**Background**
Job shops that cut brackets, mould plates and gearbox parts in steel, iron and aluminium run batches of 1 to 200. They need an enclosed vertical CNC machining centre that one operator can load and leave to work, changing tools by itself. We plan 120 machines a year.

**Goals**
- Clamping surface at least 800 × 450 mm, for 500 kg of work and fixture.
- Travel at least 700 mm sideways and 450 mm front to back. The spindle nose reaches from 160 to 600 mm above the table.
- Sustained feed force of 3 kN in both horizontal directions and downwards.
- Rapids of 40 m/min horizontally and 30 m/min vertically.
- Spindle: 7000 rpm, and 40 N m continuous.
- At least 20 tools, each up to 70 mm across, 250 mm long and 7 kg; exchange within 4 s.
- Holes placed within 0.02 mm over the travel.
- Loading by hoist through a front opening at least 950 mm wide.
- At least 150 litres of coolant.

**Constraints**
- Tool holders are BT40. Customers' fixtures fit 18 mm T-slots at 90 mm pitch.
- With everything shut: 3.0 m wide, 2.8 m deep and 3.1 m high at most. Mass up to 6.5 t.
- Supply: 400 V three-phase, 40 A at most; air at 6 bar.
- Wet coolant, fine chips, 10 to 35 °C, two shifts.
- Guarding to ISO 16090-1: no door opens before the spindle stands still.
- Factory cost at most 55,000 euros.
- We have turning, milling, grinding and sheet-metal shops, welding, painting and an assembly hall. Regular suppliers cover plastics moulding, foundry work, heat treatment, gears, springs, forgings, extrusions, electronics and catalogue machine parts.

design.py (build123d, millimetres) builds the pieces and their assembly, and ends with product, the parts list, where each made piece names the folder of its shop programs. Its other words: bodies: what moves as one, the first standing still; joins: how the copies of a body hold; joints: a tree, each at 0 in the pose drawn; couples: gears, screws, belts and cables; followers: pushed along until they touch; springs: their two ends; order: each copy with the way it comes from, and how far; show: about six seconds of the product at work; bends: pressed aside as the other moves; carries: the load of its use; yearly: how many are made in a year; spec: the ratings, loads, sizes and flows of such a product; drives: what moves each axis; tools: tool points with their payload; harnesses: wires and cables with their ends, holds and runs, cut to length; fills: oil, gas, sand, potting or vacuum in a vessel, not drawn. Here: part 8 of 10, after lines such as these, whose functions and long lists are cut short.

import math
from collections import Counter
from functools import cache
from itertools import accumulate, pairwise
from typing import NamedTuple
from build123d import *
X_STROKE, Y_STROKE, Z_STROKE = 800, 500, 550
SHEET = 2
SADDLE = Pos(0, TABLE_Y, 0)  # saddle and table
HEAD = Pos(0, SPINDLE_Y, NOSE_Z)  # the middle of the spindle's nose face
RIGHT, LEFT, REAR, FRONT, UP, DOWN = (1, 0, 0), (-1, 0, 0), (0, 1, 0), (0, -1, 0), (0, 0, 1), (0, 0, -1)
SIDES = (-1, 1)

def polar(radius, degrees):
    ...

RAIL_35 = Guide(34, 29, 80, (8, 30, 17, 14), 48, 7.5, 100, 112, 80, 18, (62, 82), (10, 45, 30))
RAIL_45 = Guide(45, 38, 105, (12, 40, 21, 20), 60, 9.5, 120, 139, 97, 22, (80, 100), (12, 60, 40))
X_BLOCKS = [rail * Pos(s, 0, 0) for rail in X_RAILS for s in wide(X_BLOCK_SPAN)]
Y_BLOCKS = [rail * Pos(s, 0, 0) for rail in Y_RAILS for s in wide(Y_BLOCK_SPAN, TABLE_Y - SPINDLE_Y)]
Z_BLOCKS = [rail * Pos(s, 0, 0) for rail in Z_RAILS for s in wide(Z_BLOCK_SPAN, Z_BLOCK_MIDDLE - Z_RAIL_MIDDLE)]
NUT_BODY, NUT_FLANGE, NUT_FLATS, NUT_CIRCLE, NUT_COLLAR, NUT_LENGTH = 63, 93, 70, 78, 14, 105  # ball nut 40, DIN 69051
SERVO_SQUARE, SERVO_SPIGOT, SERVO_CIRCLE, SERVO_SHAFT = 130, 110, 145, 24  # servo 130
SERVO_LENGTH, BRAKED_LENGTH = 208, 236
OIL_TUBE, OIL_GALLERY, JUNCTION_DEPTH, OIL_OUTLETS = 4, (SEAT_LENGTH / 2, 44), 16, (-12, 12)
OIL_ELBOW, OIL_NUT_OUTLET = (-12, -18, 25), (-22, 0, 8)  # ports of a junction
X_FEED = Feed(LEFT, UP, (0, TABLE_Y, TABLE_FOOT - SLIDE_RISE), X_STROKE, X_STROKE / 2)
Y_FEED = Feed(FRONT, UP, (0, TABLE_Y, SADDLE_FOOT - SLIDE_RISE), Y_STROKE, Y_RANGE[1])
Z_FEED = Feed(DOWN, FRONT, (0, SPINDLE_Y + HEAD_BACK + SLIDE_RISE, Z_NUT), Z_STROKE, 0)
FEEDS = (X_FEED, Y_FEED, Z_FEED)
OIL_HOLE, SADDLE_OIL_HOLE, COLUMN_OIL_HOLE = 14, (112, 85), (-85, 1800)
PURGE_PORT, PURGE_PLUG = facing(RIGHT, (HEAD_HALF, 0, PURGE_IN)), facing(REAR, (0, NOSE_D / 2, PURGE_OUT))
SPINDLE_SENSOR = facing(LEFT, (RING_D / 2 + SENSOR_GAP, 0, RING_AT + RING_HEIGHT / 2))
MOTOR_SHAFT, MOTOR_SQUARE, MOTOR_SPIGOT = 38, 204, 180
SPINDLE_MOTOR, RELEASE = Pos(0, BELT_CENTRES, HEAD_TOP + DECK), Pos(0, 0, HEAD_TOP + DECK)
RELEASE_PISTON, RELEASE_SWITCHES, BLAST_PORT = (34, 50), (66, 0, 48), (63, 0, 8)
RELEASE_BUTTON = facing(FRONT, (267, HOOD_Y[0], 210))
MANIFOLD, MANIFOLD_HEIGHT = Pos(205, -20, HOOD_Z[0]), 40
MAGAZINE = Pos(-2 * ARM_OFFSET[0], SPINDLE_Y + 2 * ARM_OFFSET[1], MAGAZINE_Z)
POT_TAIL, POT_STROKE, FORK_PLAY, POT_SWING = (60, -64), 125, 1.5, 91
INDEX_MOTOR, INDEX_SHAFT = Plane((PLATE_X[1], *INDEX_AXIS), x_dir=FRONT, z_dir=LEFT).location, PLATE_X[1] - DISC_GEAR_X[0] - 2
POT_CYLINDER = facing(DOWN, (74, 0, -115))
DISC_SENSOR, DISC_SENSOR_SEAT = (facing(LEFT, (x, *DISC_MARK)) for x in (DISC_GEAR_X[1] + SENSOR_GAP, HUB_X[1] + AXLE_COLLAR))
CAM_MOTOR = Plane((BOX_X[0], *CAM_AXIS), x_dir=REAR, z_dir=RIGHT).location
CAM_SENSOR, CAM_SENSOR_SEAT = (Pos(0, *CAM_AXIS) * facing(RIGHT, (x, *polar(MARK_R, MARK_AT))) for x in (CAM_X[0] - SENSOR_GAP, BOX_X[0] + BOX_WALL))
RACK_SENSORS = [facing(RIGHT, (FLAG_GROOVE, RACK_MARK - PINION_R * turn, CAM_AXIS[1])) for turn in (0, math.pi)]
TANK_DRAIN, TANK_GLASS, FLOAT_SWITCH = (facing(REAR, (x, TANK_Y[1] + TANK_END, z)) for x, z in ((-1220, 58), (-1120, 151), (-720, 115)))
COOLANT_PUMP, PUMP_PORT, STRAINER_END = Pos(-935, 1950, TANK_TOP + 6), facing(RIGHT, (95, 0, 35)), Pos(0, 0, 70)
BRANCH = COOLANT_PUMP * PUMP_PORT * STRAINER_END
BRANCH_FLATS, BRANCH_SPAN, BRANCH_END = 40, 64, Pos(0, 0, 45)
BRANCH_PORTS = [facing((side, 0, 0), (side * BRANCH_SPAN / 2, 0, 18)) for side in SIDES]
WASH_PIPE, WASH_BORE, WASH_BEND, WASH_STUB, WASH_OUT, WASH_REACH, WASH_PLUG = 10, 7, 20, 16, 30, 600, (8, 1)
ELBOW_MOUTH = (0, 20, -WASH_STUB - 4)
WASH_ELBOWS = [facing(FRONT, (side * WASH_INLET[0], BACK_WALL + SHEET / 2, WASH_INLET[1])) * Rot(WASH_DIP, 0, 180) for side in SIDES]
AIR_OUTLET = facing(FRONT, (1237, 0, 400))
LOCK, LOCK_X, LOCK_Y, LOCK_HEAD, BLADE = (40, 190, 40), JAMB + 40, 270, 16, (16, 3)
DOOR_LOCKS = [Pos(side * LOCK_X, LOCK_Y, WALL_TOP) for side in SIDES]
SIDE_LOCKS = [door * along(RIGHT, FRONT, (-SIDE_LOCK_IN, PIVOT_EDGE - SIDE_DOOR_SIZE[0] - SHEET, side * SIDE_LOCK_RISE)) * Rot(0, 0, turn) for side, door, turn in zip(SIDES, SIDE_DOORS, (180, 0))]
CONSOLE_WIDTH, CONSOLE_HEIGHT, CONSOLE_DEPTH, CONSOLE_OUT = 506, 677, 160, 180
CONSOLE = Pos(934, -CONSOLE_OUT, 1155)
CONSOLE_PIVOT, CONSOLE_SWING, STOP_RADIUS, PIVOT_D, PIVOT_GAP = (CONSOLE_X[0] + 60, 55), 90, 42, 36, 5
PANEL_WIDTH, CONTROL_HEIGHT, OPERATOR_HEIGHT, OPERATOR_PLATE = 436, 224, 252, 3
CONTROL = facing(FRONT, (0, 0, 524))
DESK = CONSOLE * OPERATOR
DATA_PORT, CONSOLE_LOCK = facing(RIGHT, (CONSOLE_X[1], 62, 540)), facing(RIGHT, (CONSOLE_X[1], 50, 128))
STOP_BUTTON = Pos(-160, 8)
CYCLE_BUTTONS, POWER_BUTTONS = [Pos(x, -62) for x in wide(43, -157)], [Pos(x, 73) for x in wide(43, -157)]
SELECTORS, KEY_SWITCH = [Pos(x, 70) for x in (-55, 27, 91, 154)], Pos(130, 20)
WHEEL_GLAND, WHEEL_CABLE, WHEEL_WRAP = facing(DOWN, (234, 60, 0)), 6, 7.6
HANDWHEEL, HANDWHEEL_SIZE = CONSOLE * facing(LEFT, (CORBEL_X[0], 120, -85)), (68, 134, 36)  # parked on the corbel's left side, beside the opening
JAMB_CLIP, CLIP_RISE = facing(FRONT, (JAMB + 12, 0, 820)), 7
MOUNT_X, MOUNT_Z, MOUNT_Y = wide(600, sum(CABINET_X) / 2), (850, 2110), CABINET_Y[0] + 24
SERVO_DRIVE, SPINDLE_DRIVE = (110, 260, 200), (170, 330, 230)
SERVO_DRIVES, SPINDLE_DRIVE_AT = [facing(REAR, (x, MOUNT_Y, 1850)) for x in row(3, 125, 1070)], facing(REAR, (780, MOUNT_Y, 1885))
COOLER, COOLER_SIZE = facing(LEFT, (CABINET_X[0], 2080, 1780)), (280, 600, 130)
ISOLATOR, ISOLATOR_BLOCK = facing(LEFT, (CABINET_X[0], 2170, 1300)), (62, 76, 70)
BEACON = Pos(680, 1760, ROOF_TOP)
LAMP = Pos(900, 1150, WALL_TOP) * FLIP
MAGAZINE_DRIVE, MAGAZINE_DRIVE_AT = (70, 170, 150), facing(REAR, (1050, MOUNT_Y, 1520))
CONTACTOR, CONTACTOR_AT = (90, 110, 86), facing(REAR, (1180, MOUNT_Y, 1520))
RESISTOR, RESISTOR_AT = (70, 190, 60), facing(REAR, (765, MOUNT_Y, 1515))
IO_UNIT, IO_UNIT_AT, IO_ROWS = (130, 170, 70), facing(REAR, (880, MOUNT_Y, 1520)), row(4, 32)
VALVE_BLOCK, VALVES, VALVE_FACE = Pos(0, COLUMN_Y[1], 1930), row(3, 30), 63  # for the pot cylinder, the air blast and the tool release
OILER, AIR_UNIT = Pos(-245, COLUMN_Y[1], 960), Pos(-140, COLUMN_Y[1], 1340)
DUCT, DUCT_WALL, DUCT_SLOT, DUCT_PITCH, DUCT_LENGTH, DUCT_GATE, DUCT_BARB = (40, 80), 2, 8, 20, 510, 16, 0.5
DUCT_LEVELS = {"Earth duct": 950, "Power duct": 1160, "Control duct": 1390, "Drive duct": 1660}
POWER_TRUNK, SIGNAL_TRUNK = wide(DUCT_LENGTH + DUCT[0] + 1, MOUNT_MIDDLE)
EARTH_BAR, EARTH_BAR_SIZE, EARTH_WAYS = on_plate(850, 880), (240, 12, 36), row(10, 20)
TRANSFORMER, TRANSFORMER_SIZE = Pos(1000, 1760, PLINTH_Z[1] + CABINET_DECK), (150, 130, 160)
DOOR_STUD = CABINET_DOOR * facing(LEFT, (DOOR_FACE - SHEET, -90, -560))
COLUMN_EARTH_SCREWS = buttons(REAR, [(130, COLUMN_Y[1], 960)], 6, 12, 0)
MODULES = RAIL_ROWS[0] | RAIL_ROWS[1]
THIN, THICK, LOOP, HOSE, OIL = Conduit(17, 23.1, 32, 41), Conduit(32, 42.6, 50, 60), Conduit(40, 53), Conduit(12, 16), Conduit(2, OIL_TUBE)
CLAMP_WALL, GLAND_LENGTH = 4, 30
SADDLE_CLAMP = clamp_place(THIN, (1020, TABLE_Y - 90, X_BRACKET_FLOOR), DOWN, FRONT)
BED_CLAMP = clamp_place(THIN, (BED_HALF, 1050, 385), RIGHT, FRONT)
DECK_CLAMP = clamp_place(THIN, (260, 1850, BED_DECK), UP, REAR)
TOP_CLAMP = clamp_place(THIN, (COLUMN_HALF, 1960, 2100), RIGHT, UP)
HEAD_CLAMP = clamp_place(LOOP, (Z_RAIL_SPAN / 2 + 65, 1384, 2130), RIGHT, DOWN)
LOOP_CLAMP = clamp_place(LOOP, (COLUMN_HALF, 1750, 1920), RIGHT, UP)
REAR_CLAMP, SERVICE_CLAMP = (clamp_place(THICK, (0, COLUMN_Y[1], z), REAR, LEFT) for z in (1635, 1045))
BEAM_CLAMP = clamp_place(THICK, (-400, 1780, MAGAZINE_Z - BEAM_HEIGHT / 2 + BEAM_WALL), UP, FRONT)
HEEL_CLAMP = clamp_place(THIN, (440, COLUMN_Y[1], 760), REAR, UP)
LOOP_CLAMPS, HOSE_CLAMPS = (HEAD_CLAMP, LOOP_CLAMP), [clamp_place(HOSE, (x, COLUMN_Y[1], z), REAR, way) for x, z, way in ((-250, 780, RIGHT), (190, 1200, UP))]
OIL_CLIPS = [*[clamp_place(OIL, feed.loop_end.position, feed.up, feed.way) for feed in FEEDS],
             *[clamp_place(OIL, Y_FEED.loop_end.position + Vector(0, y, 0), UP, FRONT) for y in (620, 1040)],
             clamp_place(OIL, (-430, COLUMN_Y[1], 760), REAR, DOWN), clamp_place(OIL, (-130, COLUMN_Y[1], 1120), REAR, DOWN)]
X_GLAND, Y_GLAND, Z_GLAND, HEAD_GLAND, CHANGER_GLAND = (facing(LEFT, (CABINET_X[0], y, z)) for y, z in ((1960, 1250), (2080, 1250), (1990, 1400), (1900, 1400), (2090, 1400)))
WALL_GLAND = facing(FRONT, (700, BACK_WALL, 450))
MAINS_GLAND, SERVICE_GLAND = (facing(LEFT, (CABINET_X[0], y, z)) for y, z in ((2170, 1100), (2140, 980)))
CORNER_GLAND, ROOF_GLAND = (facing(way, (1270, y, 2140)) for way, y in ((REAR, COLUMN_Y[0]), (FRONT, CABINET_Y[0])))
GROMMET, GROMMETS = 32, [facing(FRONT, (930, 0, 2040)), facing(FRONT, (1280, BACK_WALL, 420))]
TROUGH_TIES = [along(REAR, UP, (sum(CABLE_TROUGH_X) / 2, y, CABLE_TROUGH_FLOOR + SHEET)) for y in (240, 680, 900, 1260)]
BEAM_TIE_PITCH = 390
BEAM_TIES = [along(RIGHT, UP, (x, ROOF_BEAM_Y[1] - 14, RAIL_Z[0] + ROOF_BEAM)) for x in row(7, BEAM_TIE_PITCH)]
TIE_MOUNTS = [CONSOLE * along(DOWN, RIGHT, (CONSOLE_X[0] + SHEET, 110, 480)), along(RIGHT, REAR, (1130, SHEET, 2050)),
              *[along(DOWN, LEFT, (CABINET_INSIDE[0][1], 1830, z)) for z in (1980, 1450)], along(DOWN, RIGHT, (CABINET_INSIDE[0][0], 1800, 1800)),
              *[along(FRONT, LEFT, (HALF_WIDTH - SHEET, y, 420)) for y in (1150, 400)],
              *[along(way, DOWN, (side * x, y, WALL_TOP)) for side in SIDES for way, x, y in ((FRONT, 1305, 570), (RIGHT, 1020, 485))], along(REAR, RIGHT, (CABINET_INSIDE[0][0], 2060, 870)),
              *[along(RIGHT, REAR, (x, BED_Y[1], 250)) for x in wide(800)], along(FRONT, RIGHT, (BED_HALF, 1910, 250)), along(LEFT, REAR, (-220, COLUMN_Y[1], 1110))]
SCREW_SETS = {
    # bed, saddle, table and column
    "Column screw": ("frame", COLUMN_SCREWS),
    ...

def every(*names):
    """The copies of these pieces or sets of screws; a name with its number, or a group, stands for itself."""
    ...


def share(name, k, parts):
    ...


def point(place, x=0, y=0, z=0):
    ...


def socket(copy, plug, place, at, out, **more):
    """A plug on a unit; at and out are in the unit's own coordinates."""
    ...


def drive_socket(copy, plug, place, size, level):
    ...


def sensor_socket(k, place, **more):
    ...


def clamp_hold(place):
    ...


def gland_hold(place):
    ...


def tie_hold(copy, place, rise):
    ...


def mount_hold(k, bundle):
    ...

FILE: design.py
def in_conduit(conduit, *via):
    return {"via": list(via), "cover": f"conduit {conduit.bore}"}


def tied(*via):
    return {"via": list(via), "cover": "ties"}


def sleeved(*via):
    return {"via": list(via), "cover": "sleeve"}


def cable(kind, d, start, end, cores, amps):
    return {"kind": kind, "d": d, "from": start, "to": end, "cores": [[net, str(pin), str(pin), colour, 0 if net == "PE" else amps] for pin, (net, colour) in enumerate(cores.items(), 1)]}


def coloured(*nets):
    """Cores in the colours of DIN 47100 up to the tenth, then orange and turquoise."""
    return dict(zip(nets, ("white", "brown", "green", "yellow", "grey", "pink", "blue", "red", "black", "violet", "orange", "turquoise")))


def motor_cores(motor):
    return {f"{motor}.U": "brown", f"{motor}.V": "black", f"{motor}.W": "grey", "PE": "green-yellow"}


def encoder_cores(motor):
    return {f"{motor}.{net}": colour for net, colour in (("5V", "red"), ("0V", "black"), ("D+", "blue"), ("D-", "violet"), ("B+", "brown"), ("B-", "white"))}


def input_cable(end, first, signal, second=None, kind="3x0.34 robot cable", d=4.7):
    """From the I/O unit's terminals, counted from first, to a sensor's standard pins."""
    cores = [("+24V", "1", "brown"), ("0V", "3", "blue") if second is None else (second, "2", "white"), (signal, "4", "black")]
    return {"kind": kind, "d": d, "from": "inputs", "to": end, "cores": [[net, str(terminal), pin, colour, 0.05] for terminal, (net, pin, colour) in enumerate(cores, first)]}


def brake_cable(motor, start, end, first):
    return {"kind": "2x0.75 cable", "d": 5.6, "from": start, "to": end, "cores": [[f"{motor}.BRAKE", str(first), "5", "brown", 0.9], ["0V", str(first + 1), "6", "blue", 0.9]]}


def io_socket(k, pins, x=0):
    return socket("IO unit-1", f"pluggable 3.81 {pins}", IO_UNIT_AT, (x, IO_ROWS[k], IO_UNIT[2]), UP, fitted_in_place=True, row=list(RIGHT), keyed=f"coding pins, row {k + 1}")


def front_terminal(copy, plug, x, y, **more):
    place, size = MODULES[copy]
    return socket(copy, plug, place, (x, y, size.depth), UP, row=list(RIGHT), fitted_in_place=True, **more)


def hose(start, end, d=8):
    return {"kind": f"PU hose {d}x{ {HOSE.outside: HOSE.bore, WASH_PIPE: WASH_BORE, 8: 5, 6: 4}[d]}", "d": d, "from": start, "to": end}


def feed_harness(axis, length, holds, runs, **angled):
    k, motor, braked = "XYZ".index(axis), f"{axis} motor case-1", length == BRAKED_LENGTH
    amplifier = f"Servo amplifier-{k + 1}"
    return {"name": f"{axis} motor", "holds": holds, "runs": runs,
            "ends": {"output": drive_socket(amplifier, "pluggable 5.08 4", SERVO_DRIVES[k], SERVO_DRIVE, 1),
                     "feedback": drive_socket(amplifier, "D-sub 9", SERVO_DRIVES[k], SERVO_DRIVE, 0),
                     "motor": socket(motor, "M23 6", FEEDS[k].motor, (SERVO_SQUARE / 2 + 20, 0, 60 - length), RIGHT, fitted_in_place=True, **angled),
                     "encoder": socket(motor, "M12 8", FEEDS[k].motor, (SERVO_SQUARE / 2, 0, 17.5 - length), RIGHT, fitted_in_place=True, **angled)} | ({"relay": front_terminal("Safety unit-1", "pluggable 5.08 2", 0, 22, keyed="coding pins, brake")} if braked else {}),
            "cables": [cable("4x1.5 screened robot cable", 8.5, "output", "motor", motor_cores(axis), 8), cable("8x0.25 screened robot cable", 6.8, "feedback", "encoder", encoder_cores(axis), 0.2),
                       *[brake_cable(axis, "relay", "motor", 1)] * braked]}


def valve_port(k, z):
    return socket("Valve block-1", "fitting", VALVE_BLOCK, (VALVES[k], VALVE_FACE, z), REAR)


def wash_line(k, holds, *way):
    return {"name": f"Tray wash {k + 1}", "after": "Tie mount-15", "holds": holds, "runs": [["pump", *way, "pipe"]], "cables": [hose("pump", "pipe", WASH_PIPE)],
            "ends": {"pump": socket("Pump branch-1", "fitting", BRANCH * BRANCH_PORTS[k], (0, 0, 0), UP, after=every("Tank screw")[0]),
                     "pipe": socket(f"Wash elbow-{k + 1}", "fitting", WASH_ELBOWS[k], ELBOW_MOUTH, REAR)}}


DRIVE_HARNESSES = [
    wash_line(0, {}, 460, [-660, 1620, 245]),
    wash_line(1, {name: mount_hold(k, WASH_PIPE) for k, name in enumerate(("left", "right", "side"), 13)}, 490, [-715, 2110, 270], [-590, 2175, 258], "left", 803, "right", 510, [560, 2185, 250], [640, 2110, 245], "side", 450, [655, 1620, 235]),
    feed_harness("X", SERVO_LENGTH, {"cabinet": gland_hold(X_GLAND), "wall": gland_hold(WALL_GLAND), "bed": clamp_hold(BED_CLAMP), "saddle": clamp_hold(SADDLE_CLAMP)},
                 [["output", 790, "cabinet"], ["feedback", 900, [900, 2010, 1600], [740, 1970, 1290], "cabinet"],
                  in_conduit(THIN, "cabinet", 1085, [490, 1850, 1150], [560, 1640, 850], [680, 1610, 560], "wall", 500, "bed", 1150, [590, 600, 400], [800, 430, 510], [1020, 560, 610], "saddle"),
                  ["saddle", 573, [1030, 790, 640], [1060, 740, 740], [960, 620, 760], "motor"], ["saddle", 428, [1010, 770, 640], [1020, 730, 730], [950, 655, 760], "encoder"]], exit=list(RIGHT)),
    feed_harness("Y", SERVO_LENGTH, {"cabinet": gland_hold(Y_GLAND), "heel": clamp_hold(HEEL_CLAMP), "deck": clamp_hold(DECK_CLAMP)},
                 [["output", 895, "cabinet"], ["feedback", 980, [1000, 2050, 1600], [760, 2075, 1290], "cabinet"],
                  in_conduit(THIN, "cabinet", 585, [460, 2060, 1120], "heel", 560, [440, 2040, 580], [360, 2060, 525], [275, 1980, 516], "deck"), ["deck", 330, "motor"], ["deck", 312, "encoder"]]),
    feed_harness("Z", BRAKED_LENGTH, {"cabinet": gland_hold(Z_GLAND), "top": clamp_hold(TOP_CLAMP)},
                 [["output", 870, "cabinet"], ["feedback", 880, [1130, 2030, 1720], [780, 2000, 1430], "cabinet"], ["relay", 585, [950, 1900, 1290], "cabinet"],
                  in_conduit(THIN, "cabinet", 895, [380, 1980, 1500], [268, 1960, 1850], "top"),
                  ["top", 610, [235, 1940, 2275], [135, 1760, 2390], "motor"], ["top", 670, [225, 1945, 2290], [105, 1760, 2430], "encoder"]], exit=list(REAR)),
    {"name": "Head",
     "ends": {"output": drive_socket("Spindle amplifier-1", "ferrule", SPINDLE_DRIVE_AT, SPINDLE_DRIVE, 1) | {"pitch": 12},
              "feedback": drive_socket("Spindle amplifier-1", "D-sub 9", SPINDLE_DRIVE_AT, SPINDLE_DRIVE, 0),
              "fan output": drive_socket("Spindle amplifier-1", "pluggable 5.08 4", SPINDLE_DRIVE_AT, SPINDLE_DRIVE, -1), "inputs": io_socket(0, 8),
              "motor": socket("Spindle motor case-1", "M40 4", HEAD * SPINDLE_MOTOR, (MOTOR_SQUARE / 2 + 32, 0, 240), DOWN, fitted_in_place=True),
              "encoder": socket("Spindle motor case-1", "M12 8", HEAD * SPINDLE_MOTOR, (MOTOR_SQUARE / 2 + 60, 40, 280), RIGHT, fitted_in_place=True, exit=list(DOWN)),
              "fan": socket("Spindle motor case-1", "M12 power 4", HEAD * SPINDLE_MOTOR, (MOTOR_SQUARE / 2 + 60, -40, 280), RIGHT, fitted_in_place=True, exit=list(DOWN)),
              "sensor": sensor_socket(1, HEAD * SPINDLE_SENSOR), "button": socket("Release button body-1", "ferrule", HEAD * RELEASE_BUTTON, (0, 0, -38), DOWN, pitch=9),
              "switches": socket("Release cylinder-1", "M12 4", HEAD * RELEASE, RELEASE_SWITCHES, RIGHT, fitted_in_place=True, keyed="label: clamp switches"),
              "valve": valve_port(2, 0), "release": socket("Release cylinder-1", "fitting", HEAD * RELEASE, (59, 0, 260), RIGHT),
              "blast valve": valve_port(1, 12), "blast": socket("Release cylinder-1", "fitting", HEAD * RELEASE, BLAST_PORT, RIGHT),
              "throttle": socket("Valve block-1", "fitting", VALVE_BLOCK, (55, 18, 0), RIGHT), "purge": socket("Purge fitting-1", "fitting", HEAD * PURGE_PORT, (0, 0, 16), UP),
              "pump": socket("Pump fitting-1", "fitting", BRANCH * BRANCH_END, (0, 0, HOSE.outside + 10), UP),
              "nozzles": socket("Manifold fitting-1", "fitting", HEAD * MANIFOLD, (0, 0, HOSE.outside + 10), UP)},
     "holds": {"cabinet": gland_hold(HEAD_GLAND), "column": clamp_hold(LOOP_CLAMP), "head": clamp_hold(HEAD_CLAMP) | {"along": list(UP)}, "leg": clamp_hold(HOSE_CLAMPS[0]), "back": clamp_hold(HOSE_CLAMPS[1])},
     "runs": [["output", 585, "cabinet"], ["feedback", 680, [830, 2030, 1700], [740, 1920, 1430], "cabinet"], ["fan output", 775, [800, 2060, 1750], [730, 1935, 1440], "cabinet"], tied("inputs", 415, "cabinet"),
              in_conduit(THICK, "cabinet", 730, [380, 1850, 1480], [282, 1755, 1750], "column"), in_conduit(LOOP, "column", 1170, [274, 1750, 2320], [274, 1567, 2505], [274, 1384, 2320], "head"),
              ["pump", 830, [-620, 1970, 400], [-570, 2040, 660], [-430, 2040, 770], "leg", 765, [100, 2012, 850], "back", 835, [258, 2010, 1440], [260, 1860, 1630], "column"],
              ["valve", 770, [200, 2110, 1870], [330, 1970, 1760], [315, 1810, 1770], "column"], ["blast valve", 855, [190, 2130, 1890], [345, 1970, 1775], [325, 1805, 1785], "column"],
              ["throttle", 660, [250, 2040, 1870], [318, 1950, 1800], [310, 1810, 1800], "column"], ["head", 735, [240, 1300, 1960], [190, 1100, 1930], [200, 930, 1900], "nozzles"],
              ["head", 545, [265, 1320, 2030], [215, 1220, 2130], [160, 1195, 2260], "motor"], ["head", 840, [270, 1320, 2060], [250, 1100, 2200], [190, 930, 2420], "release"],
              ["head", 585, [262, 1330, 2055], [220, 1255, 2150], "encoder"], ["head", 655, [275, 1310, 2040], [230, 1180, 2170], "fan"],
              ["head", 635, [280, 1300, 2030], [260, 1000, 2110], "sensor"], ["head", 695, [282, 1300, 2045], [250, 1000, 2200], "switches"], ["head", 720, [288, 1370, 2020], [290, 1280, 1920], [275, 950, 1850], "button"],
              ["head", 735, [272, 1300, 2020], [235, 1000, 2160], "blast"], ["head", 710, [265, 1290, 1980], [230, 1000, 1815], "purge"]],

     "cables": [cable("4x6 screened robot cable", 13.9, "output", "motor", motor_cores("S"), 24), cable("8x0.25 screened robot cable", 6.8, "feedback", "encoder", encoder_cores("S"), 0.2),
                cable("4x0.75 robot cable", 6.4, "fan output", "fan", motor_cores("FAN"), 0.2), cable("2x0.34 robot cable", 4.5, "inputs", "button", {"+24V": "brown", "RELEASE": "black"}, 0.05),
                input_cable("sensor", 3, "ORIENTED"), input_cable("switches", 6, "CLAMPED", "RELEASED"), hose("valve", "release"), hose("blast valve", "blast", 6), hose("throttle", "purge", 6),
                hose("pump", "nozzles", HOSE.outside)]},
    {"name": "Changer",
     "ends": {"amplifier": drive_socket("Magazine amplifier-1", "pluggable 5.08 6", MAGAZINE_DRIVE_AT, MAGAZINE_DRIVE, 1),
              "feedback": drive_socket("Magazine amplifier-1", "D-sub 9", MAGAZINE_DRIVE_AT, MAGAZINE_DRIVE, -1), "inputs": io_socket(1, 12),
              "contactor": socket("Cam contactor-1", "ferrule", CONTACTOR_AT, (-CONTACTOR[0] / 4, 29, CONTACTOR[2] - 20), UP, row=list(RIGHT), pitch=9),
              "index motor": socket("Index motor case-1", "M17 6", MAGAZINE * INDEX_MOTOR, (-8, 190, -78), LEFT, fitted_in_place=True, exit=list(DOWN)),
              "encoder": socket("Index motor case-1", "M12 8", MAGAZINE * INDEX_MOTOR, (40, 230, -78), REAR, fitted_in_place=True, exit=list(REAR)),
              "cam motor": socket("Cam motor case-1", "M12 power 4", MAGAZINE * CAM_MOTOR, (114, 195, -116), FRONT, fitted_in_place=True),
              "disc sensor": sensor_socket(2, MAGAZINE * DISC_SENSOR), "cam sensor": sensor_socket(3, MAGAZINE * CAM_SENSOR),
              "arm inputs": io_socket(3, 6), **{end: sensor_socket(k, MAGAZINE * place, exit=list(DOWN)) for k, end, place in zip((4, 5), ("first home", "second home"), RACK_SENSORS)},
              "pot up": socket("Pot cylinder-1", "lead", MAGAZINE * POT_CYLINDER, (12, -30, -45), FRONT), "pot down": socket("Pot cylinder-1", "lead", MAGAZINE * POT_CYLINDER, (12, -30, -60 - POT_STROKE), FRONT),
              "valve A": valve_port(0, -12), "valve B": valve_port(0, 12), "outputs": io_socket(2, 4, -35),
              "coils": socket("Valve block-1", "M12 4", VALVE_BLOCK, (-55, 18, 0), LEFT, fitted_in_place=True),
              "rod side": socket("Pot cylinder-1", "fitting", MAGAZINE * POT_CYLINDER, (-16, -32.5, -15), FRONT),
              "cap side": socket("Pot cylinder-1", "fitting", MAGAZINE * POT_CYLINDER, (-16, -32.5, -91 - POT_STROKE), FRONT)},
     "holds": {"cabinet": gland_hold(CHANGER_GLAND), "column": clamp_hold(REAR_CLAMP), "beam": clamp_hold(BEAM_CLAMP)},
     "runs": [["amplifier", 615, "cabinet"], ["feedback", 630, "cabinet"], tied("inputs", 515, "cabinet"), ["contactor", 750, [1080, 1930, 1500], [780, 2080, 1410], "cabinet"],
              in_conduit(THICK, "cabinet", 670, "column", 630, [-300, 2010, 1700], [-395, 1900, 1790], "beam"),
              ["outputs", 480, "cabinet"], ["column", 455, [-130, 2050, 1700], [-175, 2035, 1850], "coils"], ["valve A", 690, [-150, 2120, 1890], [-360, 2000, 1840], "beam"], ["valve B", 710, [-150, 2125, 1915], [-365, 2005, 1855], "beam"],
              ["beam", 1030, [-370, 1250, 1800], [-370, 1040, 1800], [-385, 925, 1870], "index motor"], ["beam", 600, [-425, 1380, 1950], "cam motor"],
              ["beam", 1040, [-455, 1400, 1980], [-462, 1230, 2030], [-430, 1050, 2080], [-400, 950, 2070], "encoder"],
              ["beam", 965, [-385, 1250, 1795], [-388, 1050, 1815], [-395, 930, 1890], "disc sensor"], ["beam", 915, [-380, 1280, 1795], [-392, 1100, 1815], [-398, 1062, 1920], "cam sensor"],
              ["arm inputs", 480, "cabinet"], ["beam", 870, [-375, 1280, 1795], [-375, 1045, 1790], "first home"], ["beam", 930, [-375, 1280, 1795], [-375, 985, 1795], "second home"],
              ["beam", 735, [-462, 1300, 1830], [-460, 1150, 1835], "pot up"], ["beam", 765, [-462, 1350, 1940], [-460, 1150, 1975], "pot down"],
              ["beam", 720, [-445, 1300, 1805], "rod side"], ["beam", 760, [-455, 1400, 1950], [-462, 1210, 2000], "cap side"]],
     "cables": [cable("6x0.75 screened cable", 8.1, "amplifier", "index motor", motor_cores("M") | {"M.BRAKE+": "red", "M.BRAKE-": "blue"}, 2.8),
                cable("8x0.25 screened cable", 6.8, "feedback", "encoder", encoder_cores("M"), 0.2), cable("4x1 cable", 7, "contactor", "cam motor", motor_cores("C"), 1.6),
                cable("4x0.5 cable", 5.7, "outputs", "coils", coloured("POT", "BLAST", "0V", "UNCLAMP"), 0.4), input_cable("disc sensor", 1, "POT ONE"), input_cable("cam sensor", 4, "CAM STOP"),
                input_cable("first home", 1, "ARM HOME 1") | {"from": "arm inputs"}, input_cable("second home", 4, "ARM HOME 2") | {"from": "arm inputs"},
                input_cable("pot up", 7, "POT UP", kind="3x0.14 cable", d=3.5), input_cable("pot down", 10, "POT DOWN", kind="3x0.14 cable", d=3.5), hose("valve A", "rod side"), hose("valve B", "cap side")]},
    {"name": "Air supply",
     "ends": {"filter": socket("Air unit-1", "fitting", AIR_UNIT, (60, 41, 0), RIGHT), "valves": socket("Valve block-1", "fitting", VALVE_BLOCK, (40, 16, -31), DOWN)},
     "runs": [["filter", 650, [50, 2060, 1480], [60, 2062, 1640], "valves"]], "cables": [hose("filter", "valves")]},
]


OIL_LINE = "PA12 oil hose 4/2.5"  # lubrication tube, for 30 bar


def oil_port(axis, side, at, out):
    k = "XYZ".index(axis)
    return socket(f"Oil junction-{2 * k + side + 1}", "fitting", FEEDS[k].junctions[side], at, out)


def oil_line(name, start, end, *way):
    """Numbers in the way are free lengths, and names are those of clips."""
    clips = {stop: OIL_CLIPS[int(stop[-1]) - 1] for stop in way if isinstance(stop, str)}
    return {"name": name, "ends": {"in": start, "out": end}, "runs": [["in", *way, "out"]], "cables": [{"kind": OIL_LINE, "d": OIL_TUBE, "from": "in", "to": "out"}],
            "holds": {clip: {"by": f"Oil tube clip-{clip[-1]}", "at": point(place), "along": list(place.x_axis.direction)} for clip, place in clips.items()}}


def rolling_loop(feed, stroke):
    """The way of a tube from the clip at mid-stroke to the slide's elbow."""
    clip, elbow = Vector(point(feed.loop_end, z=OIL_TUBE / 2 + CLAMP_WALL)), Vector(point(feed.junctions[0], *OIL_ELBOW))
    ahead, radius = (elbow - clip).dot(Vector(feed.way)), (elbow - clip).dot(Vector(feed.up)) / 2
    straight = stroke / 2 + 30
    bend = clip + Vector(feed.way) * (straight + ahead) / 2 + Vector(feed.up) * radius
    return [round(straight + math.pi * radius), *[list(bend + Vector(feed.way) * u + Vector(feed.up) * v) for u, v in (polar(radius, a) for a in (-90, 0, 90))]]


def metered_lines(axis, size, blocks, lengths):
    """From the junctions to the inner end cap of each block, and to the ball nut."""
    feed = FEEDS["XYZ".index(axis)]
    lines = [oil_line(f"{axis} nut oil", oil_port(axis, 0, OIL_NUT_OUTLET, LEFT), socket(f"{axis} ball nut-1", "fitting", feed.seat, (-NUT_COLLAR / 2, -NUT_FLANGE / 2, 0), FRONT), 85, point(feed.seat, -12, -78, 24))]
    for k, (place, length) in enumerate(zip(blocks, lengths), 1):
        ahead, aside, _ = (feed.seat.inverse() * place).position
        side, way = int(aside > 0), math.copysign(1, ahead)
        outlet = oil_port(axis, side, (OIL_OUTLETS[(ahead > 0) != side], 0, JUNCTION_DEPTH + 6), UP)
        lines.append(oil_line(f"{axis} block {k} oil", outlet, socket(f"{axis} block-{k}", "fitting", place, (way * size.length / 2, 0, size.height - 9), (way, 0, 0)), length))
    return [line | {"after": f"@{axis} drive"} for line in lines]


OIL_HARNESSES = [
    oil_line("Y oil", socket("Way oiler-1", "fitting", OILER, (-95, 20, 30), LEFT), oil_port("Y", 0, OIL_ELBOW, RIGHT),
             285, "clip 6", 700, [-425, 2030, 580], [-250, 2070, 515], [-95, 2040, 480], "clip 5", 420, "clip 4", 670, [-100, 1440, 495], [-100, 1240, 495], [-85, 1100, 448], "clip 2", *rolling_loop(Y_FEED, Y_STROKE)),
    oil_line("X oil", oil_port("Y", 1, OIL_ELBOW, RIGHT), oil_port("X", 0, OIL_ELBOW, RIGHT), 315, *[point(SADDLE, *SADDLE_OIL_HOLE, z) for z in (630, 680)], "clip 1", *rolling_loop(X_FEED, X_STROKE)),
    oil_line("Z oil", socket("Way oiler-1", "fitting", OILER, (40, 20, 60), RIGHT), oil_port("Z", 0, OIL_ELBOW, RIGHT),
             145, "clip 7", 1075, [-70, 2010, 1200], [-40, 1870, 1290], [-80, 1730, 1640], [-85, 1650, 1800], [-85, 1580, 1795], "clip 3", *rolling_loop(Z_FEED, Z_STROKE)),
    *metered_lines("X", RAIL_35, X_BLOCKS, [285] * 4), *metered_lines("Y", RAIL_45, Y_BLOCKS, [315] * 4), *metered_lines("Z", RAIL_45, Z_BLOCKS, [235, 115] * 2),
]
WHEEL_CORES = {"+5V": "red", "0V": "black", "A": "green", "B": "white", "X": "yellow", "Y": "brown", "Z": "blue", "X1": "grey", "X10": "pink", "X100": "orange", "COMMON": "violet"}
WHEEL_HARNESS = {
    "name": "Handwheel", "after": "Handwheel case-1",
    "ends": {"control": {"on": "Control case-1", "by": "pluggable 3.81 12", "at": point(CONSOLE * CONTROL, 150, -70, -70), "out": list(REAR), "row": list(RIGHT), "fitted_in_place": True},
             "wheel": {"on": "Handwheel case-1", "by": "mould", "at": point(HANDWHEEL, 0, HANDWHEEL_SIZE[1] / 2, 22), "out": list(DOWN)}},
    "holds": {"gland": {"by": "Handwheel gland-1", "at": point(CONSOLE * WHEEL_GLAND), "along": list(DOWN)},
              "jamb": {"by": "Jamb clip-1", "at": point(JAMB_CLIP, z=CLIP_RISE), "along": list(UP)}},
    "runs": [["control", 520, [1110, -45, 1500], [1160, -90, 1290], "gland"],
             {"via": ["gland", 1190, [1105, -85, 940], [1030, -40, 680], [954, -30, 540], [856, -30, 485], [764, -25, 535], [699, -18, 682], "jamb"],
              "cover": "spiral"},
             ["jamb", 200, "wheel"]],
    "cables": [cable("12x0.14 screened cable", WHEEL_CABLE, "control", "wheel", WHEEL_CORES, 0.1)],
}

# The wiring of the mounting plate lies in its ducts: power in the left trunk, signals in the right.
PANEL_UNITS = {**{copy: (place, size.height) for copy, (place, size) in MODULES.items()},
               **{copy: (place, size[1] - 32) for copy, place, size in (*zip(every("Servo amplifier"), SERVO_DRIVES, [SERVO_DRIVE] * 3), ("Spindle amplifier-1", SPINDLE_DRIVE_AT, SPINDLE_DRIVE),
                                                                        ("Magazine amplifier-1", MAGAZINE_DRIVE_AT, MAGAZINE_DRIVE), ("Cam contactor-1", CONTACTOR_AT, CONTACTOR), ("IO unit-1", IO_UNIT_AT, IO_UNIT),
                                                                        ("Braking resistor-1", RESISTOR_AT, RESISTOR))},
               "Earth bar-1": (EARTH_BAR, EARTH_BAR_SIZE[1]), "Transformer-1": (TRANSFORMER * Pos(0, 0, TRANSFORMER_SIZE[2] / 2), TRANSFORMER_SIZE[2])}
LOW, MIDDLE, HIGH = 28, 44, 62  # tiers of terminals over the plate
WIRE_D, BUS_D, BUS = {0.75: 2.33, 1.5: 2.99, 2.5: 3.66, 6: 4.78, 10: 6.11}, 5, "Cat6 cable"


class Terminal(NamedTuple):
    """A row of terminals on the top (side 1) or the underside (-1) of a unit."""
    copy: str
    side: int
    x: float
    z: float
    tier: float
    pitch: float

    def duct(self):
        return min((name for name, z in DUCT_LEVELS.items() if (z - self.z) * self.side > 0), key=lambda name: abs(DUCT_LEVELS[name] - self.z))


class Link(NamedTuple):
    """Single wires from one row of terminals to another; without wires, a bus cable."""
    name: str
    start: Terminal
    end: Terminal
    wires: dict = {}
    mm2: float = 0.75
    amps: float = 0.5


def terminal(side, unit, x, tier, pitch):
    place, height = PANEL_UNITS[every(unit)[0]]
    return Terminal(every(unit)[0], side, place.position.X + x, place.position.Z + side * height / 2, tier, pitch)


def over(unit, x=0, tier=LOW, pitch=15):
    return terminal(1, unit, x, tier, pitch)


def under(unit, x=0, tier=LOW, pitch=15):
    return terminal(-1, unit, x, tier, pitch)


def phases(stage, count=3):
    return {f"{stage}L{k + 1}": "black" for k in range(count)}


def signals(*nets):
    return dict.fromkeys(nets, "blue")


def wires(start, end, colours, size, amps, first=1, first_there=1):
    return [[net, f"{start}.{first + k}", f"{end}.{first_there + k}", f"{size} mm2 {colour}", 0 if net == "PE" else amps] for k, (net, colour) in enumerate(colours.items())]


def panel_harness(k, link):
    ends = {"in": link.start, "out": link.end}
    lane, levels = 5 * (k % 3 - 1), [DUCT_LEVELS[end.duct()] for end in ends.values()]
    trunk = (SIGNAL_TRUNK if link.mm2 < 1 else POWER_TRUNK) + lane
    turns = [[[x, MOUNT_Y + end.tier, z + lane] for x in [end.x] + [trunk] * (levels[0] != levels[1])] for end, z in zip(ends.values(), levels)]
    way = turns[0] + turns[1][::-1]
    stub, radius = (5, 2 * WIRE_D[link.mm2] * math.sqrt(len(link.wires))) if link.wires else (22, 5 * BUS_D)
    tips = [[end.x, MOUNT_Y + end.tier, end.z + end.side * stub] for end in ends.values()]
    length = sum(math.dist(a, b) for a, b in pairwise([tips[0], *way, tips[1]])) - len(way) * (2 - math.pi / 2) * radius
    stretch, duct = max(zip([math.dist(a, b) for a, b in pairwise(way)], (f"{link.start.duct()}-1", f"Trunk duct-{1 + (link.mm2 < 1)}", f"{link.end.duct()}-1")))
    return {"name": link.name, "after": every("IO unit screw")[0], "runs": [{"via": ["in", round(length + 2), *way, "out"], "dressed": True} | ({"in": duct} if 2 * stretch > length - DUCT[0] * (len(way) == 2) else {})],
            "ends": {name: {"on": end.copy, "at": [end.x, MOUNT_Y + end.tier, end.z], "out": [0, 0, end.side], "row": list(RIGHT)}
                     | ({"by": "ferrule", "pitch": end.pitch} if link.wires else {"by": "RJ45", "keyed": f"label: {link.name}"}) for name, end in ends.items()},
            **({"wires": wires("in", "out", link.wires, link.mm2, link.amps)} if link.wires else {"cables": [bus_cable("in", "out")]})}


def bus_cable(start, end):
    return {"kind": BUS, "d": BUS_D, "from": start, "to": end}


def bus_socket(copy, x):
    place, height = PANEL_UNITS[copy]
    return socket(copy, "RJ45", place, (x, -height / 2, 130), FRONT, fitted_in_place=True, keyed="label: bus in" if x > 0 else "label: bus out")


AXIS_AMPLIFIERS, EARTH = every("Servo amplifier"), {"PE": "green-yellow"}
CHAIN = [*AXIS_AMPLIFIERS[::-1], "Spindle amplifier-1"]  # bus and safe torque off go from one to the next
CONTROL_AC, CONTROL_DC, TORQUE_OFF = {"L": "red", "N": "white"} | EARTH, signals("+24V", "0V"), signals("+24V", "0V", "STO1", "STO2")
PANEL_LINKS = [
    Link("Drive feed", under("Main contactor"), under("Feed block-2"), phases(2), 10, 34.1),
    Link("Contactor feed", over("Feed block-1"), over("Main contactor"), phases(1), 10, 34.1),
    Link("Spindle breaker feed", over("Feed block-2"), over("Spindle breaker", pitch=18), phases(2), 6, 16),
    Link("Axis breaker feed", over("Feed block-2", 0, MIDDLE), over("Axis breaker", 0, MIDDLE, 18), phases(2), 6, 14.1),
    Link("Motor breaker feed", over("Feed block-2", 0, HIGH), over("Motor breaker-1", 0, MIDDLE), phases(2), 6, 4),
    Link("Motor breaker link", over("Motor breaker-1"), over("Motor breaker-2"), phases(2), 6, 2),
    Link("Spindle supply", under("Spindle breaker", 0, MIDDLE, 18), under("Spindle amplifier", -10, HIGH, 12), phases(3), 6, 16),
    Link("X supply", under("Axis breaker", pitch=18), under(AXIS_AMPLIFIERS[0], -40, HIGH, 7), phases(4), 2.5, 14.1),
    *[Link(f"{axis} supply", under(a, -16, HIGH, 7), under(b, -40, HIGH, 7), phases(4), 2.5, 9.4) for axis, (a, b) in zip("YZ", pairwise(AXIS_AMPLIFIERS))],
    Link("Cam supply", under("Motor breaker-1"), over("Cam contactor", -22, MIDDLE, 9), phases(5), 1.5, 1.6),
    Link("Pump supply", under("Motor breaker-2"), under("Pump contactor"), phases(6), 1.5, 2),
    Link("Control feed", over("Feed block-1", 0, HIGH), over("Control breaker-1", 0, MIDDLE, 18), phases(1, 2), 6, 2.5),
    Link("Primary", under("Control breaker-1", 0, MIDDLE, 18), over("Transformer", -10, MIDDLE), phases(7, 2), 1.5, 2.5),
    Link("Secondary", over("Transformer", 35, MIDDLE), under("Control breaker-2", 0, MIDDLE, 18), {"8L": "red", "8N": "white"}, 1.5, 4),
    Link("Control supply", over("Control breaker-2", pitch=18), over("Feed block-3", -7.5), {"L": "red", "N": "white"}, 1.5, 4),
    Link("Power supply feed", under("Feed block-3"), under("Power supply", pitch=10), CONTROL_AC, 1.5, 1.2),
    Link("Magazine supply", over("Feed block-3", 0, HIGH), under("Magazine amplifier", -18, HIGH, 7), CONTROL_AC, 1.5, 2),
    Link("Fuse block feed", over("Power supply", pitch=10), over("Fuse block", -18, LOW, 9), CONTROL_DC, 2.5, 10),
    Link("Safety supply", over("Fuse block", 18, LOW, 9), over("Safety unit", -30, LOW, 7), CONTROL_DC, amps=3),
    Link("IO supply", over("Fuse block", 0, HIGH, 9), under("IO unit", -50, MIDDLE, 5), CONTROL_DC, amps=3),
    Link("Main coil", under("Safety unit", 0, HIGH, 7), over("Main contactor", 0, HIGH, 7), signals("MAIN", "0V", "+24V", "MAIN OFF")),
    Link("Cam coils", under("IO unit", 10, MIDDLE, 5), under("Cam contactor", 22, MIDDLE, 9), signals("CAM ON", "CAM BACK", "0V")),
    Link("Pump coil", under("IO unit", -20, MIDDLE, 5), over("Pump contactor", 0, HIGH), signals("PUMP", "0V")),
    Link("Door signals", under("IO unit", 40, LOW, 5), over("Safety unit", 0, LOW, 7), signals("READY", "DOORS SHUT", "UNLOCK")),
    Link("Z holding", under(CHAIN[0], -16, HIGH, 4), over("Safety unit", -15, HIGH, 7), signals("+24V", "Z HOLDING")),
    Link("Magazine torque off", over("Safety unit", 30, HIGH, 7), under("Magazine amplifier", 18, HIGH, 4), TORQUE_OFF, amps=2),
    Link("Z torque off", over("Magazine amplifier", 18, HIGH, 4), under(CHAIN[0], 45, HIGH, 4), TORQUE_OFF, amps=2),
    *[Link(f"{name} torque off", under(a, 25, HIGH, 4), under(b, 45, HIGH, 4), TORQUE_OFF, amps=1.5) for name, (a, b) in zip(("Y", "X", "Spindle"), pairwise(CHAIN))],
    Link("IO bus", under("Spindle amplifier", 70, HIGH), over("IO unit", 40, MIDDLE)),
    Link("Magazine bus", over("IO unit", 10, MIDDLE), over("Magazine amplifier", -15, HIGH)),
    Link("Braking", under("Spindle amplifier", -35, LOW, 9), over("Braking resistor", 18, LOW, 9), {"BRAKE+": "black", "BRAKE-": "black"}, 2.5, 3),
    Link("Spindle stop", over("Safety unit", 30, LOW, 7), under("Spindle amplifier", -40, HIGH, 4), signals("QUICK STOP", "STILL1", "STILL2")),
    *[Link(f"{end.copy} earth", over("Earth bar", x), end, EARTH, mm2) for x, (end, mm2) in zip(EARTH_WAYS[3:], (
        (under("Spindle amplifier", 20, HIGH), 6), *[(under(copy, 5, HIGH), 2.5) for copy in AXIS_AMPLIFIERS], (under("Feed block-3", 15, HIGH), 2.5),
        (over("Cam contactor", 22, MIDDLE), 1.5), (over("Transformer", -45, MIDDLE), 1.5)))],
]
BUS_HARNESSES = [{"name": f"{name} bus", "ends": {"in": bus_socket(a, -25), "out": bus_socket(b, 25)}, "runs": [["in", length, "out"]], "cables": [bus_cable("in", "out")]}
                 for name, length, (a, b) in zip(("Y", "X", "Spindle"), (145, 145, 230), pairwise(CHAIN))]


def earth_terminal(way):
    return socket("Earth bar-1", "ferrule", EARTH_BAR, (EARTH_WAYS[way], 0, EARTH_BAR_SIZE[2] + 3), UP)


def device_terminals(name, place, by="screw"):
    return socket(every(name)[0], by, place, (0, 0, -38), DOWN, pitch=3)


def board_plug(ref):
    return {"board": "Key board-1", "ref": ref, "keyed": f"label: {ref}"}


STOP_CORES = coloured("STOP1", "STOP1 BACK", "STOP2", "STOP2 BACK", "ON", "ON BACK", "OFF", "OFF BACK", "SET1", "SET1 BACK", "SET2", "SET2 BACK")
SWITCH_ENDS = [(end, pin) for end, poles in (("stop", 4), ("on", 2), ("off", 2), ("set-up", 4)) for pin in range(1, poles + 1)]
KEY_BUS = ("+5V", "GND", "A0", "A1", "A2", "LOAD", "CLOCK", "DATA")
# The key board scans eight rows of eight; its plugs bring the selectors and buttons into rows 5 to 7.
BOARD_PLUGS = {**{f"J{k + 2}": (f"ROW{6 + k // 2}", *[f"SELECT{k + 1}{bit}" for bit in "ABCD"]) for k in range(len(SELECTORS))},
               "J6": ("ROW5", "START"), "J7": ("ROW5", "HOLD"), "J8": ("ROW5", "PROTECT")}
BOARD_DEVICES = [*zip(every("Selector body"), SELECTORS), ("Start button body", CYCLE_BUTTONS[0]), ("Hold button body", CYCLE_BUTTONS[1]), ("Key switch body", KEY_SWITCH)]
CONSOLE_HARNESSES = [
    *[{"name": f"Panel lead {ref}", "after": every("Key board screw")[0], "ends": {"board": board_plug(ref), "switch": device_terminals(name, DESK * place, "solder")},
       "runs": [tied("board", length, "switch")], "wires": wires("board", "switch", coloured(*nets), 0.25, 0.01)}
      for (ref, nets), (name, place), length in zip(BOARD_PLUGS.items(), BOARD_DEVICES, (110, 50, 65, 90, 120, 60, 65))],
    {"name": "Key bus", "after": "Control case-1", "ends": {"board": board_plug("J1"), "control": socket("Control case-1", "JST XH 8", CONSOLE * CONTROL, (20, 15 - CONTROL_HEIGHT / 2, -58), FRONT)},
     "runs": [tied("board", 220, "control")], "wires": wires("board", "control", coloured(*KEY_BUS), 0.25, 0.05)},
    *[{"name": f"{plug} lead", "after": "@console",
       "ends": {"port": socket("Data port-1", plug, CONSOLE * DATA_PORT, (0, y, 0), DOWN), "control": socket("Control case-1", plug, CONSOLE * CONTROL, (130, 16 + 3 * y, -70), DOWN)},
       "runs": [["port", 200, point(CONSOLE, 195, 125, 540 + 2 * y), "control"]], "cables": [{"kind": kind, "d": 3.8, "from": "port", "to": "control"}]}
      for plug, kind, y in (("USB-A", "USB cable", -9), ("RJ45", BUS, 9))],
]
CABINET_HARNESSES = [
    {"name": "Mains", "ends": {"mains supply": {"by": "open", "at": point(MAINS_GLAND * Pos(0, 0, 150)), "out": list(RIGHT)}, "earth": earth_terminal(0),
                               "switch": socket("Isolator body-1", "ferrule", ISOLATOR, (0, ISOLATOR_BLOCK[1] / 2, -50), REAR, pitch=15, row=list(REAR))},
     "holds": {"gland": gland_hold(MAINS_GLAND)}, "runs": [in_conduit(THIN, "mains supply", 141, "gland"), sleeved("gland", 195, "switch"), sleeved("gland", 655, [660, 2100, 900], [720, 1880, 860], "earth")],
     "wires": wires("mains supply", "switch", phases(""), 10, 36.6) + wires("mains supply", "earth", EARTH, 10, 0, 4)},
    {"name": "Main feed", "ends": {"switch": socket("Isolator body-1", "ferrule", ISOLATOR, (0, 0, -SHEET - ISOLATOR_BLOCK[2]), DOWN, pitch=15), "block": front_terminal("Feed block-1", "ferrule", 0, 0, pitch=15)},
     "runs": [tied("switch", 570, [745, 2130, 1190], [755, 1950, 1065], "block")], "wires": wires("switch", "block", phases(1), 10, 36.6)},
    {"name": "Door earth", "ends": {"bar": earth_terminal(1), "stud": socket("Earth stud-1", "ring M6", DOOR_STUD, (0, 0, 1), RIGHT, row=list(FRONT))},
     "holds": {"wall": mount_hold(12, 3.7)}, "runs": [["bar", 385, [700, 1900, 850], "wall", 340, [640, 2200, 890], "stud"]], "wires": wires("bar", "stud", {"PE": "green-yellow flex"}, 2.5, 0)},
    {"name": "Heat exchanger", "ends": {"block": front_terminal("Feed block-3", "ferrule", 0, -12, pitch=15), "fans": socket("Heat exchanger-1", "lead", COOLER, (-70, 200, 0), DOWN)},
     "runs": [["block", 525, [850, 1860, 1330], [700, 1950, 1530], "fans"]], "cables": [cable("3x0.75 cable", 5.7, "block", "fans", {"L": "brown", "N": "blue"} | EARTH, 0.3)]},
    {"name": "Beacon", "ends": {"outputs": io_socket(3, 4, -35), "beacon": socket("Beacon-1", "lead", BEACON, (0, 0, 0), DOWN)}, "holds": {"wall": mount_hold(5, 5.7)},
     "runs": [["beacon", 410, "wall", 510, [680, 1815, 1520], "outputs"]], "cables": [cable("4x0.5 cable", 5.7, "outputs", "beacon", coloured("RED", "AMBER", "GREEN", "0V"), 0.2)]},
    {"name": "Services",
     "ends": {"contactor": front_terminal("Pump contactor-1", "ferrule", 0, -12, pitch=9), "block": front_terminal("Feed block-3", "ferrule", 0, 12, pitch=15), "inputs": io_socket(2, 8, 30), "bar": earth_terminal(2),
              "pump": socket("Coolant pump-1", "M12 power 4", COOLANT_PUMP, (40, 85, 170), RIGHT, fitted_in_place=True),
              "float": socket("Float switch-1", "M12 4", FLOAT_SWITCH, (0, 0, 24), UP, fitted_in_place=True, exit=list(UP), keyed="label: coolant"),
              "oiler": socket("Way oiler-1", "M12 power 3", OILER, (10, 100, 110), UP, fitted_in_place=True), "level": socket("Way oiler-1", "M12 4", OILER, (10, 60, 110), UP, fitted_in_place=True),
              "pressure": socket("Air unit-1", "M12 4", AIR_UNIT, (33, 54.5, 50), REAR, fitted_in_place=True, exit=list(DOWN), keyed="label: air"),
              "column": socket(every("Column earth screw")[0], "ring M6", COLUMN_EARTH_SCREWS.places[0], (0, 0, 0), LEFT, row=list(REAR))},
     "holds": {"cabinet": gland_hold(SERVICE_GLAND), "back": clamp_hold(SERVICE_CLAMP), "leg": mount_hold(16, 10)},
     "runs": [["contactor", 800, [1100, 1980, 1000], [800, 2130, 980], "cabinet"], ["block", 645, [850, 1930, 1170], [740, 2110, 1000], "cabinet"], ["inputs", 850, [900, 1880, 1400], [790, 2090, 1030], "cabinet"],
              ["bar", 560, [770, 2050, 930], "cabinet"], in_conduit(THICK, "cabinet", 635, [380, 2135, 985], [190, 2075, 1035], "back"),
              ["back", 230, [-110, 2030, 1075], "leg", 1100, [-420, 2030, 1080], [-570, 2060, 800], [-700, 2040, 480], "pump"],
              ["leg", 1325, [-420, 2040, 1090], [-600, 2090, 820], [-715, 2190, 400], "float"], ["back", 360, [-100, 2090, 1130], [-190, 2105, 1180], "oiler"],
              ["back", 340, [-95, 2055, 1120], [-190, 2062, 1175], "level"], ["back", 405, [-80, 2080, 1150], "pressure"], ["back", 270, [-50, 2020, 1000], [30, 2012, 965], "column"]],
     "wires": wires("bar", "column", EARTH, 6, 0),
     "cables": [cable("4x1 cable", 7, "contactor", "pump", motor_cores("P"), 2), cable("3x0.75 cable", 5.7, "block", "oiler", {"L": "brown", "N": "blue"} | EARTH, 0.2),
                *[{"kind": "2x0.34 cable", "d": 4.5, "from": "inputs", "to": end, "cores": [["+24V", str(first), "1", "brown", 0.05], [net, str(first + 1), "4", "black", 0.05]]}
                  for end, first, net in (("float", 1, "COOLANT LEVEL"), ("pressure", 3, "AIR ON"))],
                input_cable("level", 5, "OIL LEVEL", "OIL PRESSURE", "3x0.34 cable")]},
    {"name": "Enclosure", "after": every("Plinth screw")[0],
     "ends": {"bus": bus_socket(CHAIN[0], 25), "supply": front_terminal("Fuse block-1", "pluggable 5.08 3", 0, -12), "light": front_terminal("Fuse block-1", "pluggable 5.08 2", 0, 14),
              "buttons": front_terminal("Safety unit-1", "pluggable 3.81 12", 0, -22),
              **{f"{hand} {what} input": front_terminal("Safety unit-1", f"pluggable 3.81 {pins}", 26 * side, y, keyed=f"coding pins, {hand} {what}")
                 for side, hand in zip(SIDES, ("left", "right")) for what, pins, y in (("lock", 6, 0), ("side lock", 6, 22))},
              **{f"{hand} lock": socket(copy, "M12 8", place, (0, LOCK[1], -LOCK[2] / 2), REAR, fitted_in_place=True, exit=[side, 0, 0])
                 for side, hand, copy, place in zip(SIDES, ("left", "right"), every("Door lock"), DOOR_LOCKS)},
              **{f"{hand} side lock": socket(copy, "M12 8", place, (0, LOCK[1], -LOCK[2] / 2), REAR, fitted_in_place=True) for hand, copy, place in zip(("left", "right"), share("Door lock", 1, 2), SIDE_LOCKS)},
              "lamp": socket("Work lamp-1", "lead", LAMP, (35, -290, 47), RIGHT),
              "control bus": socket("Control case-1", "RJ45", CONSOLE * CONTROL, (-130, 15 - CONTROL_HEIGHT / 2, -58), FRONT, fitted_in_place=True),
              "control": socket("Control case-1", "pluggable 5.08 3", CONSOLE * CONTROL, (-95, 15 - CONTROL_HEIGHT / 2, -58), FRONT, fitted_in_place=True),
              "cores": {"by": "strip", "body": "console", "at": point(TIE_MOUNTS[0], 70, 0, 14), "along": list(DOWN)},
              "stop": device_terminals("Stop button body", DESK * STOP_BUTTON), "on": device_terminals("On button body", DESK * POWER_BUTTONS[0]),
              "off": device_terminals("Off button body", DESK * POWER_BUTTONS[1]), "set-up": device_terminals("Console lock body", CONSOLE * CONSOLE_LOCK)},
     "holds": {"low": mount_hold(4, 22), "high": mount_hold(3, 22), "cabinet": gland_hold(ROOF_GLAND), "corner": gland_hold(CORNER_GLAND), "panel": mount_hold(2, 14), "console": mount_hold(1, 14),
               "left eaves": mount_hold(8, 11), "left roof": mount_hold(9, 6.2), "right eaves": mount_hold(10, 11), "right roof": mount_hold(11, 6.2),
               **{f"trough {k}": tie_hold("Cable trough-1", place, rise) for k, (place, rise) in enumerate(zip(TROUGH_TIES, (8, 9, 11, 11)), 1)},
               **{f"beam {k}": tie_hold("Roof beam-1", place, 6) | {"after": "Door rail-2"} for k, place in enumerate(BEAM_TIES, 1)}},
     "runs": [*[[end, length, "low"] for end, length in (("supply", 450), ("light", 430), ("buttons", 355), ("left lock input", 390), ("right lock input", 345), ("left side lock input", 430), ("right side lock input", 385))],
              tied("low", 535, "high", 280, "cabinet"), ["bus", 265, "cabinet"], in_conduit(THICK, "cabinet", 129, "corner"), tied("corner", 305, "trough 4", 363, "trough 3", 222, "trough 2", 443, "trough 1"),
              ["trough 1", 340, [1300, 125, 2052], [1225, 50, 2050], "panel", 840, [975, 40, 2042], [930, 0, 2040], [860, -100, 2030], [745, -125, 1920], point(CONSOLE, *CONSOLE_PIVOT, CONSOLE_HEIGHT), point(CONSOLE, -220, 90, 600), "console"],
              ["console", 260, point(CONSOLE, -190, 90, 355), "control bus"], ["console", 285, point(CONSOLE, -170, 100, 355), "control"], ["console", 71, "cores"],
              tied("cores", 230, "stop"), ["cores", 170, "on"], ["cores", 200, "off"], tied("cores", 690, point(CONSOLE, -200, 125, 190), point(CONSOLE, 100, 80, 135), "set-up"),
              ["trough 4", 605, [1290, 1170, 2100], [1150, 1300, 2150], "lamp"], ["trough 3", 280, [1300, 790, 2100], f"beam {len(BEAM_TIES)}"],
              *[[f"beam {k + 1}", BEAM_TIE_PITCH + 1, f"beam {k}"] for k in range(1, len(BEAM_TIES))], ["beam 1", 300, [-1295, 725, 2120], "left eaves"], ["trough 2", 185, "right eaves"],
              *[run for side, hand in zip(SIDES, ("left", "right")) for run in (
                  [f"{hand} eaves", 330, [side * 1250, 495, 2172], f"{hand} roof", 315, f"{hand} lock"], [f"{hand} eaves", 515, [side * 1270, 500, 2110], f"{hand} side lock"])]],
     "wires": [[net, f"cores.{k}", f"{end}.{pin}", f"0.34 mm2 {colour}", 0.05] for k, ((net, colour), (end, pin)) in enumerate(zip(STOP_CORES.items(), SWITCH_ENDS), 1)],
     "cables": [bus_cable("bus", "control bus"), cable("3x1 cable", 6.3, "supply", "control", {"+24V": "brown", "0V": "blue"} | EARTH, 2.5), cable("12x0.34 cable", 8, "buttons", "cores", STOP_CORES, 0.05),
                cable("2x0.5 cable", 5, "light", "lamp", {"+24V": "brown", "0V": "blue"}, 1),
                *[cable("6x0.34 cable", 6.2, f"{lock} input", lock, coloured("TEST1", f"LOCK{k}.1", "TEST2", f"LOCK{k}.2", "RELEASE DOORS", "0V"), 0.25)
                  for k, lock in enumerate(("left lock", "right lock", "left side lock", "right side lock"), 1)]]},
    {"name": "Gun air", "ends": {"filter": socket("Air unit-1", "fitting", AIR_UNIT, (33, 68, -10), REAR), "outlet": socket("Air outlet-1", "fitting", AIR_OUTLET, (0, 0, -8), DOWN)},
     "holds": {"rear": mount_hold(6, 8), "front": mount_hold(7, 8)},
     "runs": [["filter", 2505, [50, 2150, 1250], [480, 2030, 900], [560, 1750, 680], [640, 1610, 600], [1200, 1600, 440], point(GROMMETS[1]), "rear", 755, "front", 425, [1250, 150, 400], "outlet"]],
     "cables": [hose("filter", "outlet")]},
]


# ---------------------------------------------------------------- order of assembly
def first(*names):
    return {"put": every(*names)}


def put(way, travel, *names):
    return {"put": every(*names), "from": list(way), "travel": travel}


def led(path, *names):
    """Put in by several straight moves, given from the piece's place outward."""
    return {"put": every(*names), "path": [list(move) for move in path]}


def singly(way, travel, *names):
    return [put(way, travel, copy) for copy in every(*names)]


def group(name, *steps):
    return {"group": name, "steps": list(steps)}


def screwed(*names, only=None, via=()):
    """Screws go in along their own axes, one step for each way; via leads on from there to the open."""
    steps = []
    for name in names:
        screws, ways = SCREW_SETS[name][1], {}
        for copy, way in zip(every(name), screws.ways()):
            if only is None or copy in share(name, *only):
                ways.setdefault(way, []).append(copy)
        for way, copies in ways.items():
            steps.append(led([Vector(way) * (screws.length + 2), *via], *copies) if via else put(way, screws.length + 2, *copies))
    return steps


def bearings(name, way, travel, *numbers):
    return [put(way, travel, f"{name} outer-{k}", f"{name} inner-{k}") for k in numbers]


def screw_end_steps(way, end, housing):
    return [*singly(way, 200, f"End buffer-{end}", f"Bearing cap-{end}"), *bearings("Screw bearing", way, 220, end),
            *singly(way, 200, f"Screw spacer-{end}", f"Screw lock nut-{end}", housing)]


def clamp_steps(name, screws, places, *numbers):
    return [step for k in numbers for step in (put(places[k - 1].z_axis.direction, 20, f"{name}-{k}"), *screwed(screws, only=(k - 1, len(places))))]


def oil_clip_steps(*numbers):
    return clamp_steps("Oil tube clip", "Oil clip screw", OIL_CLIPS, *numbers)
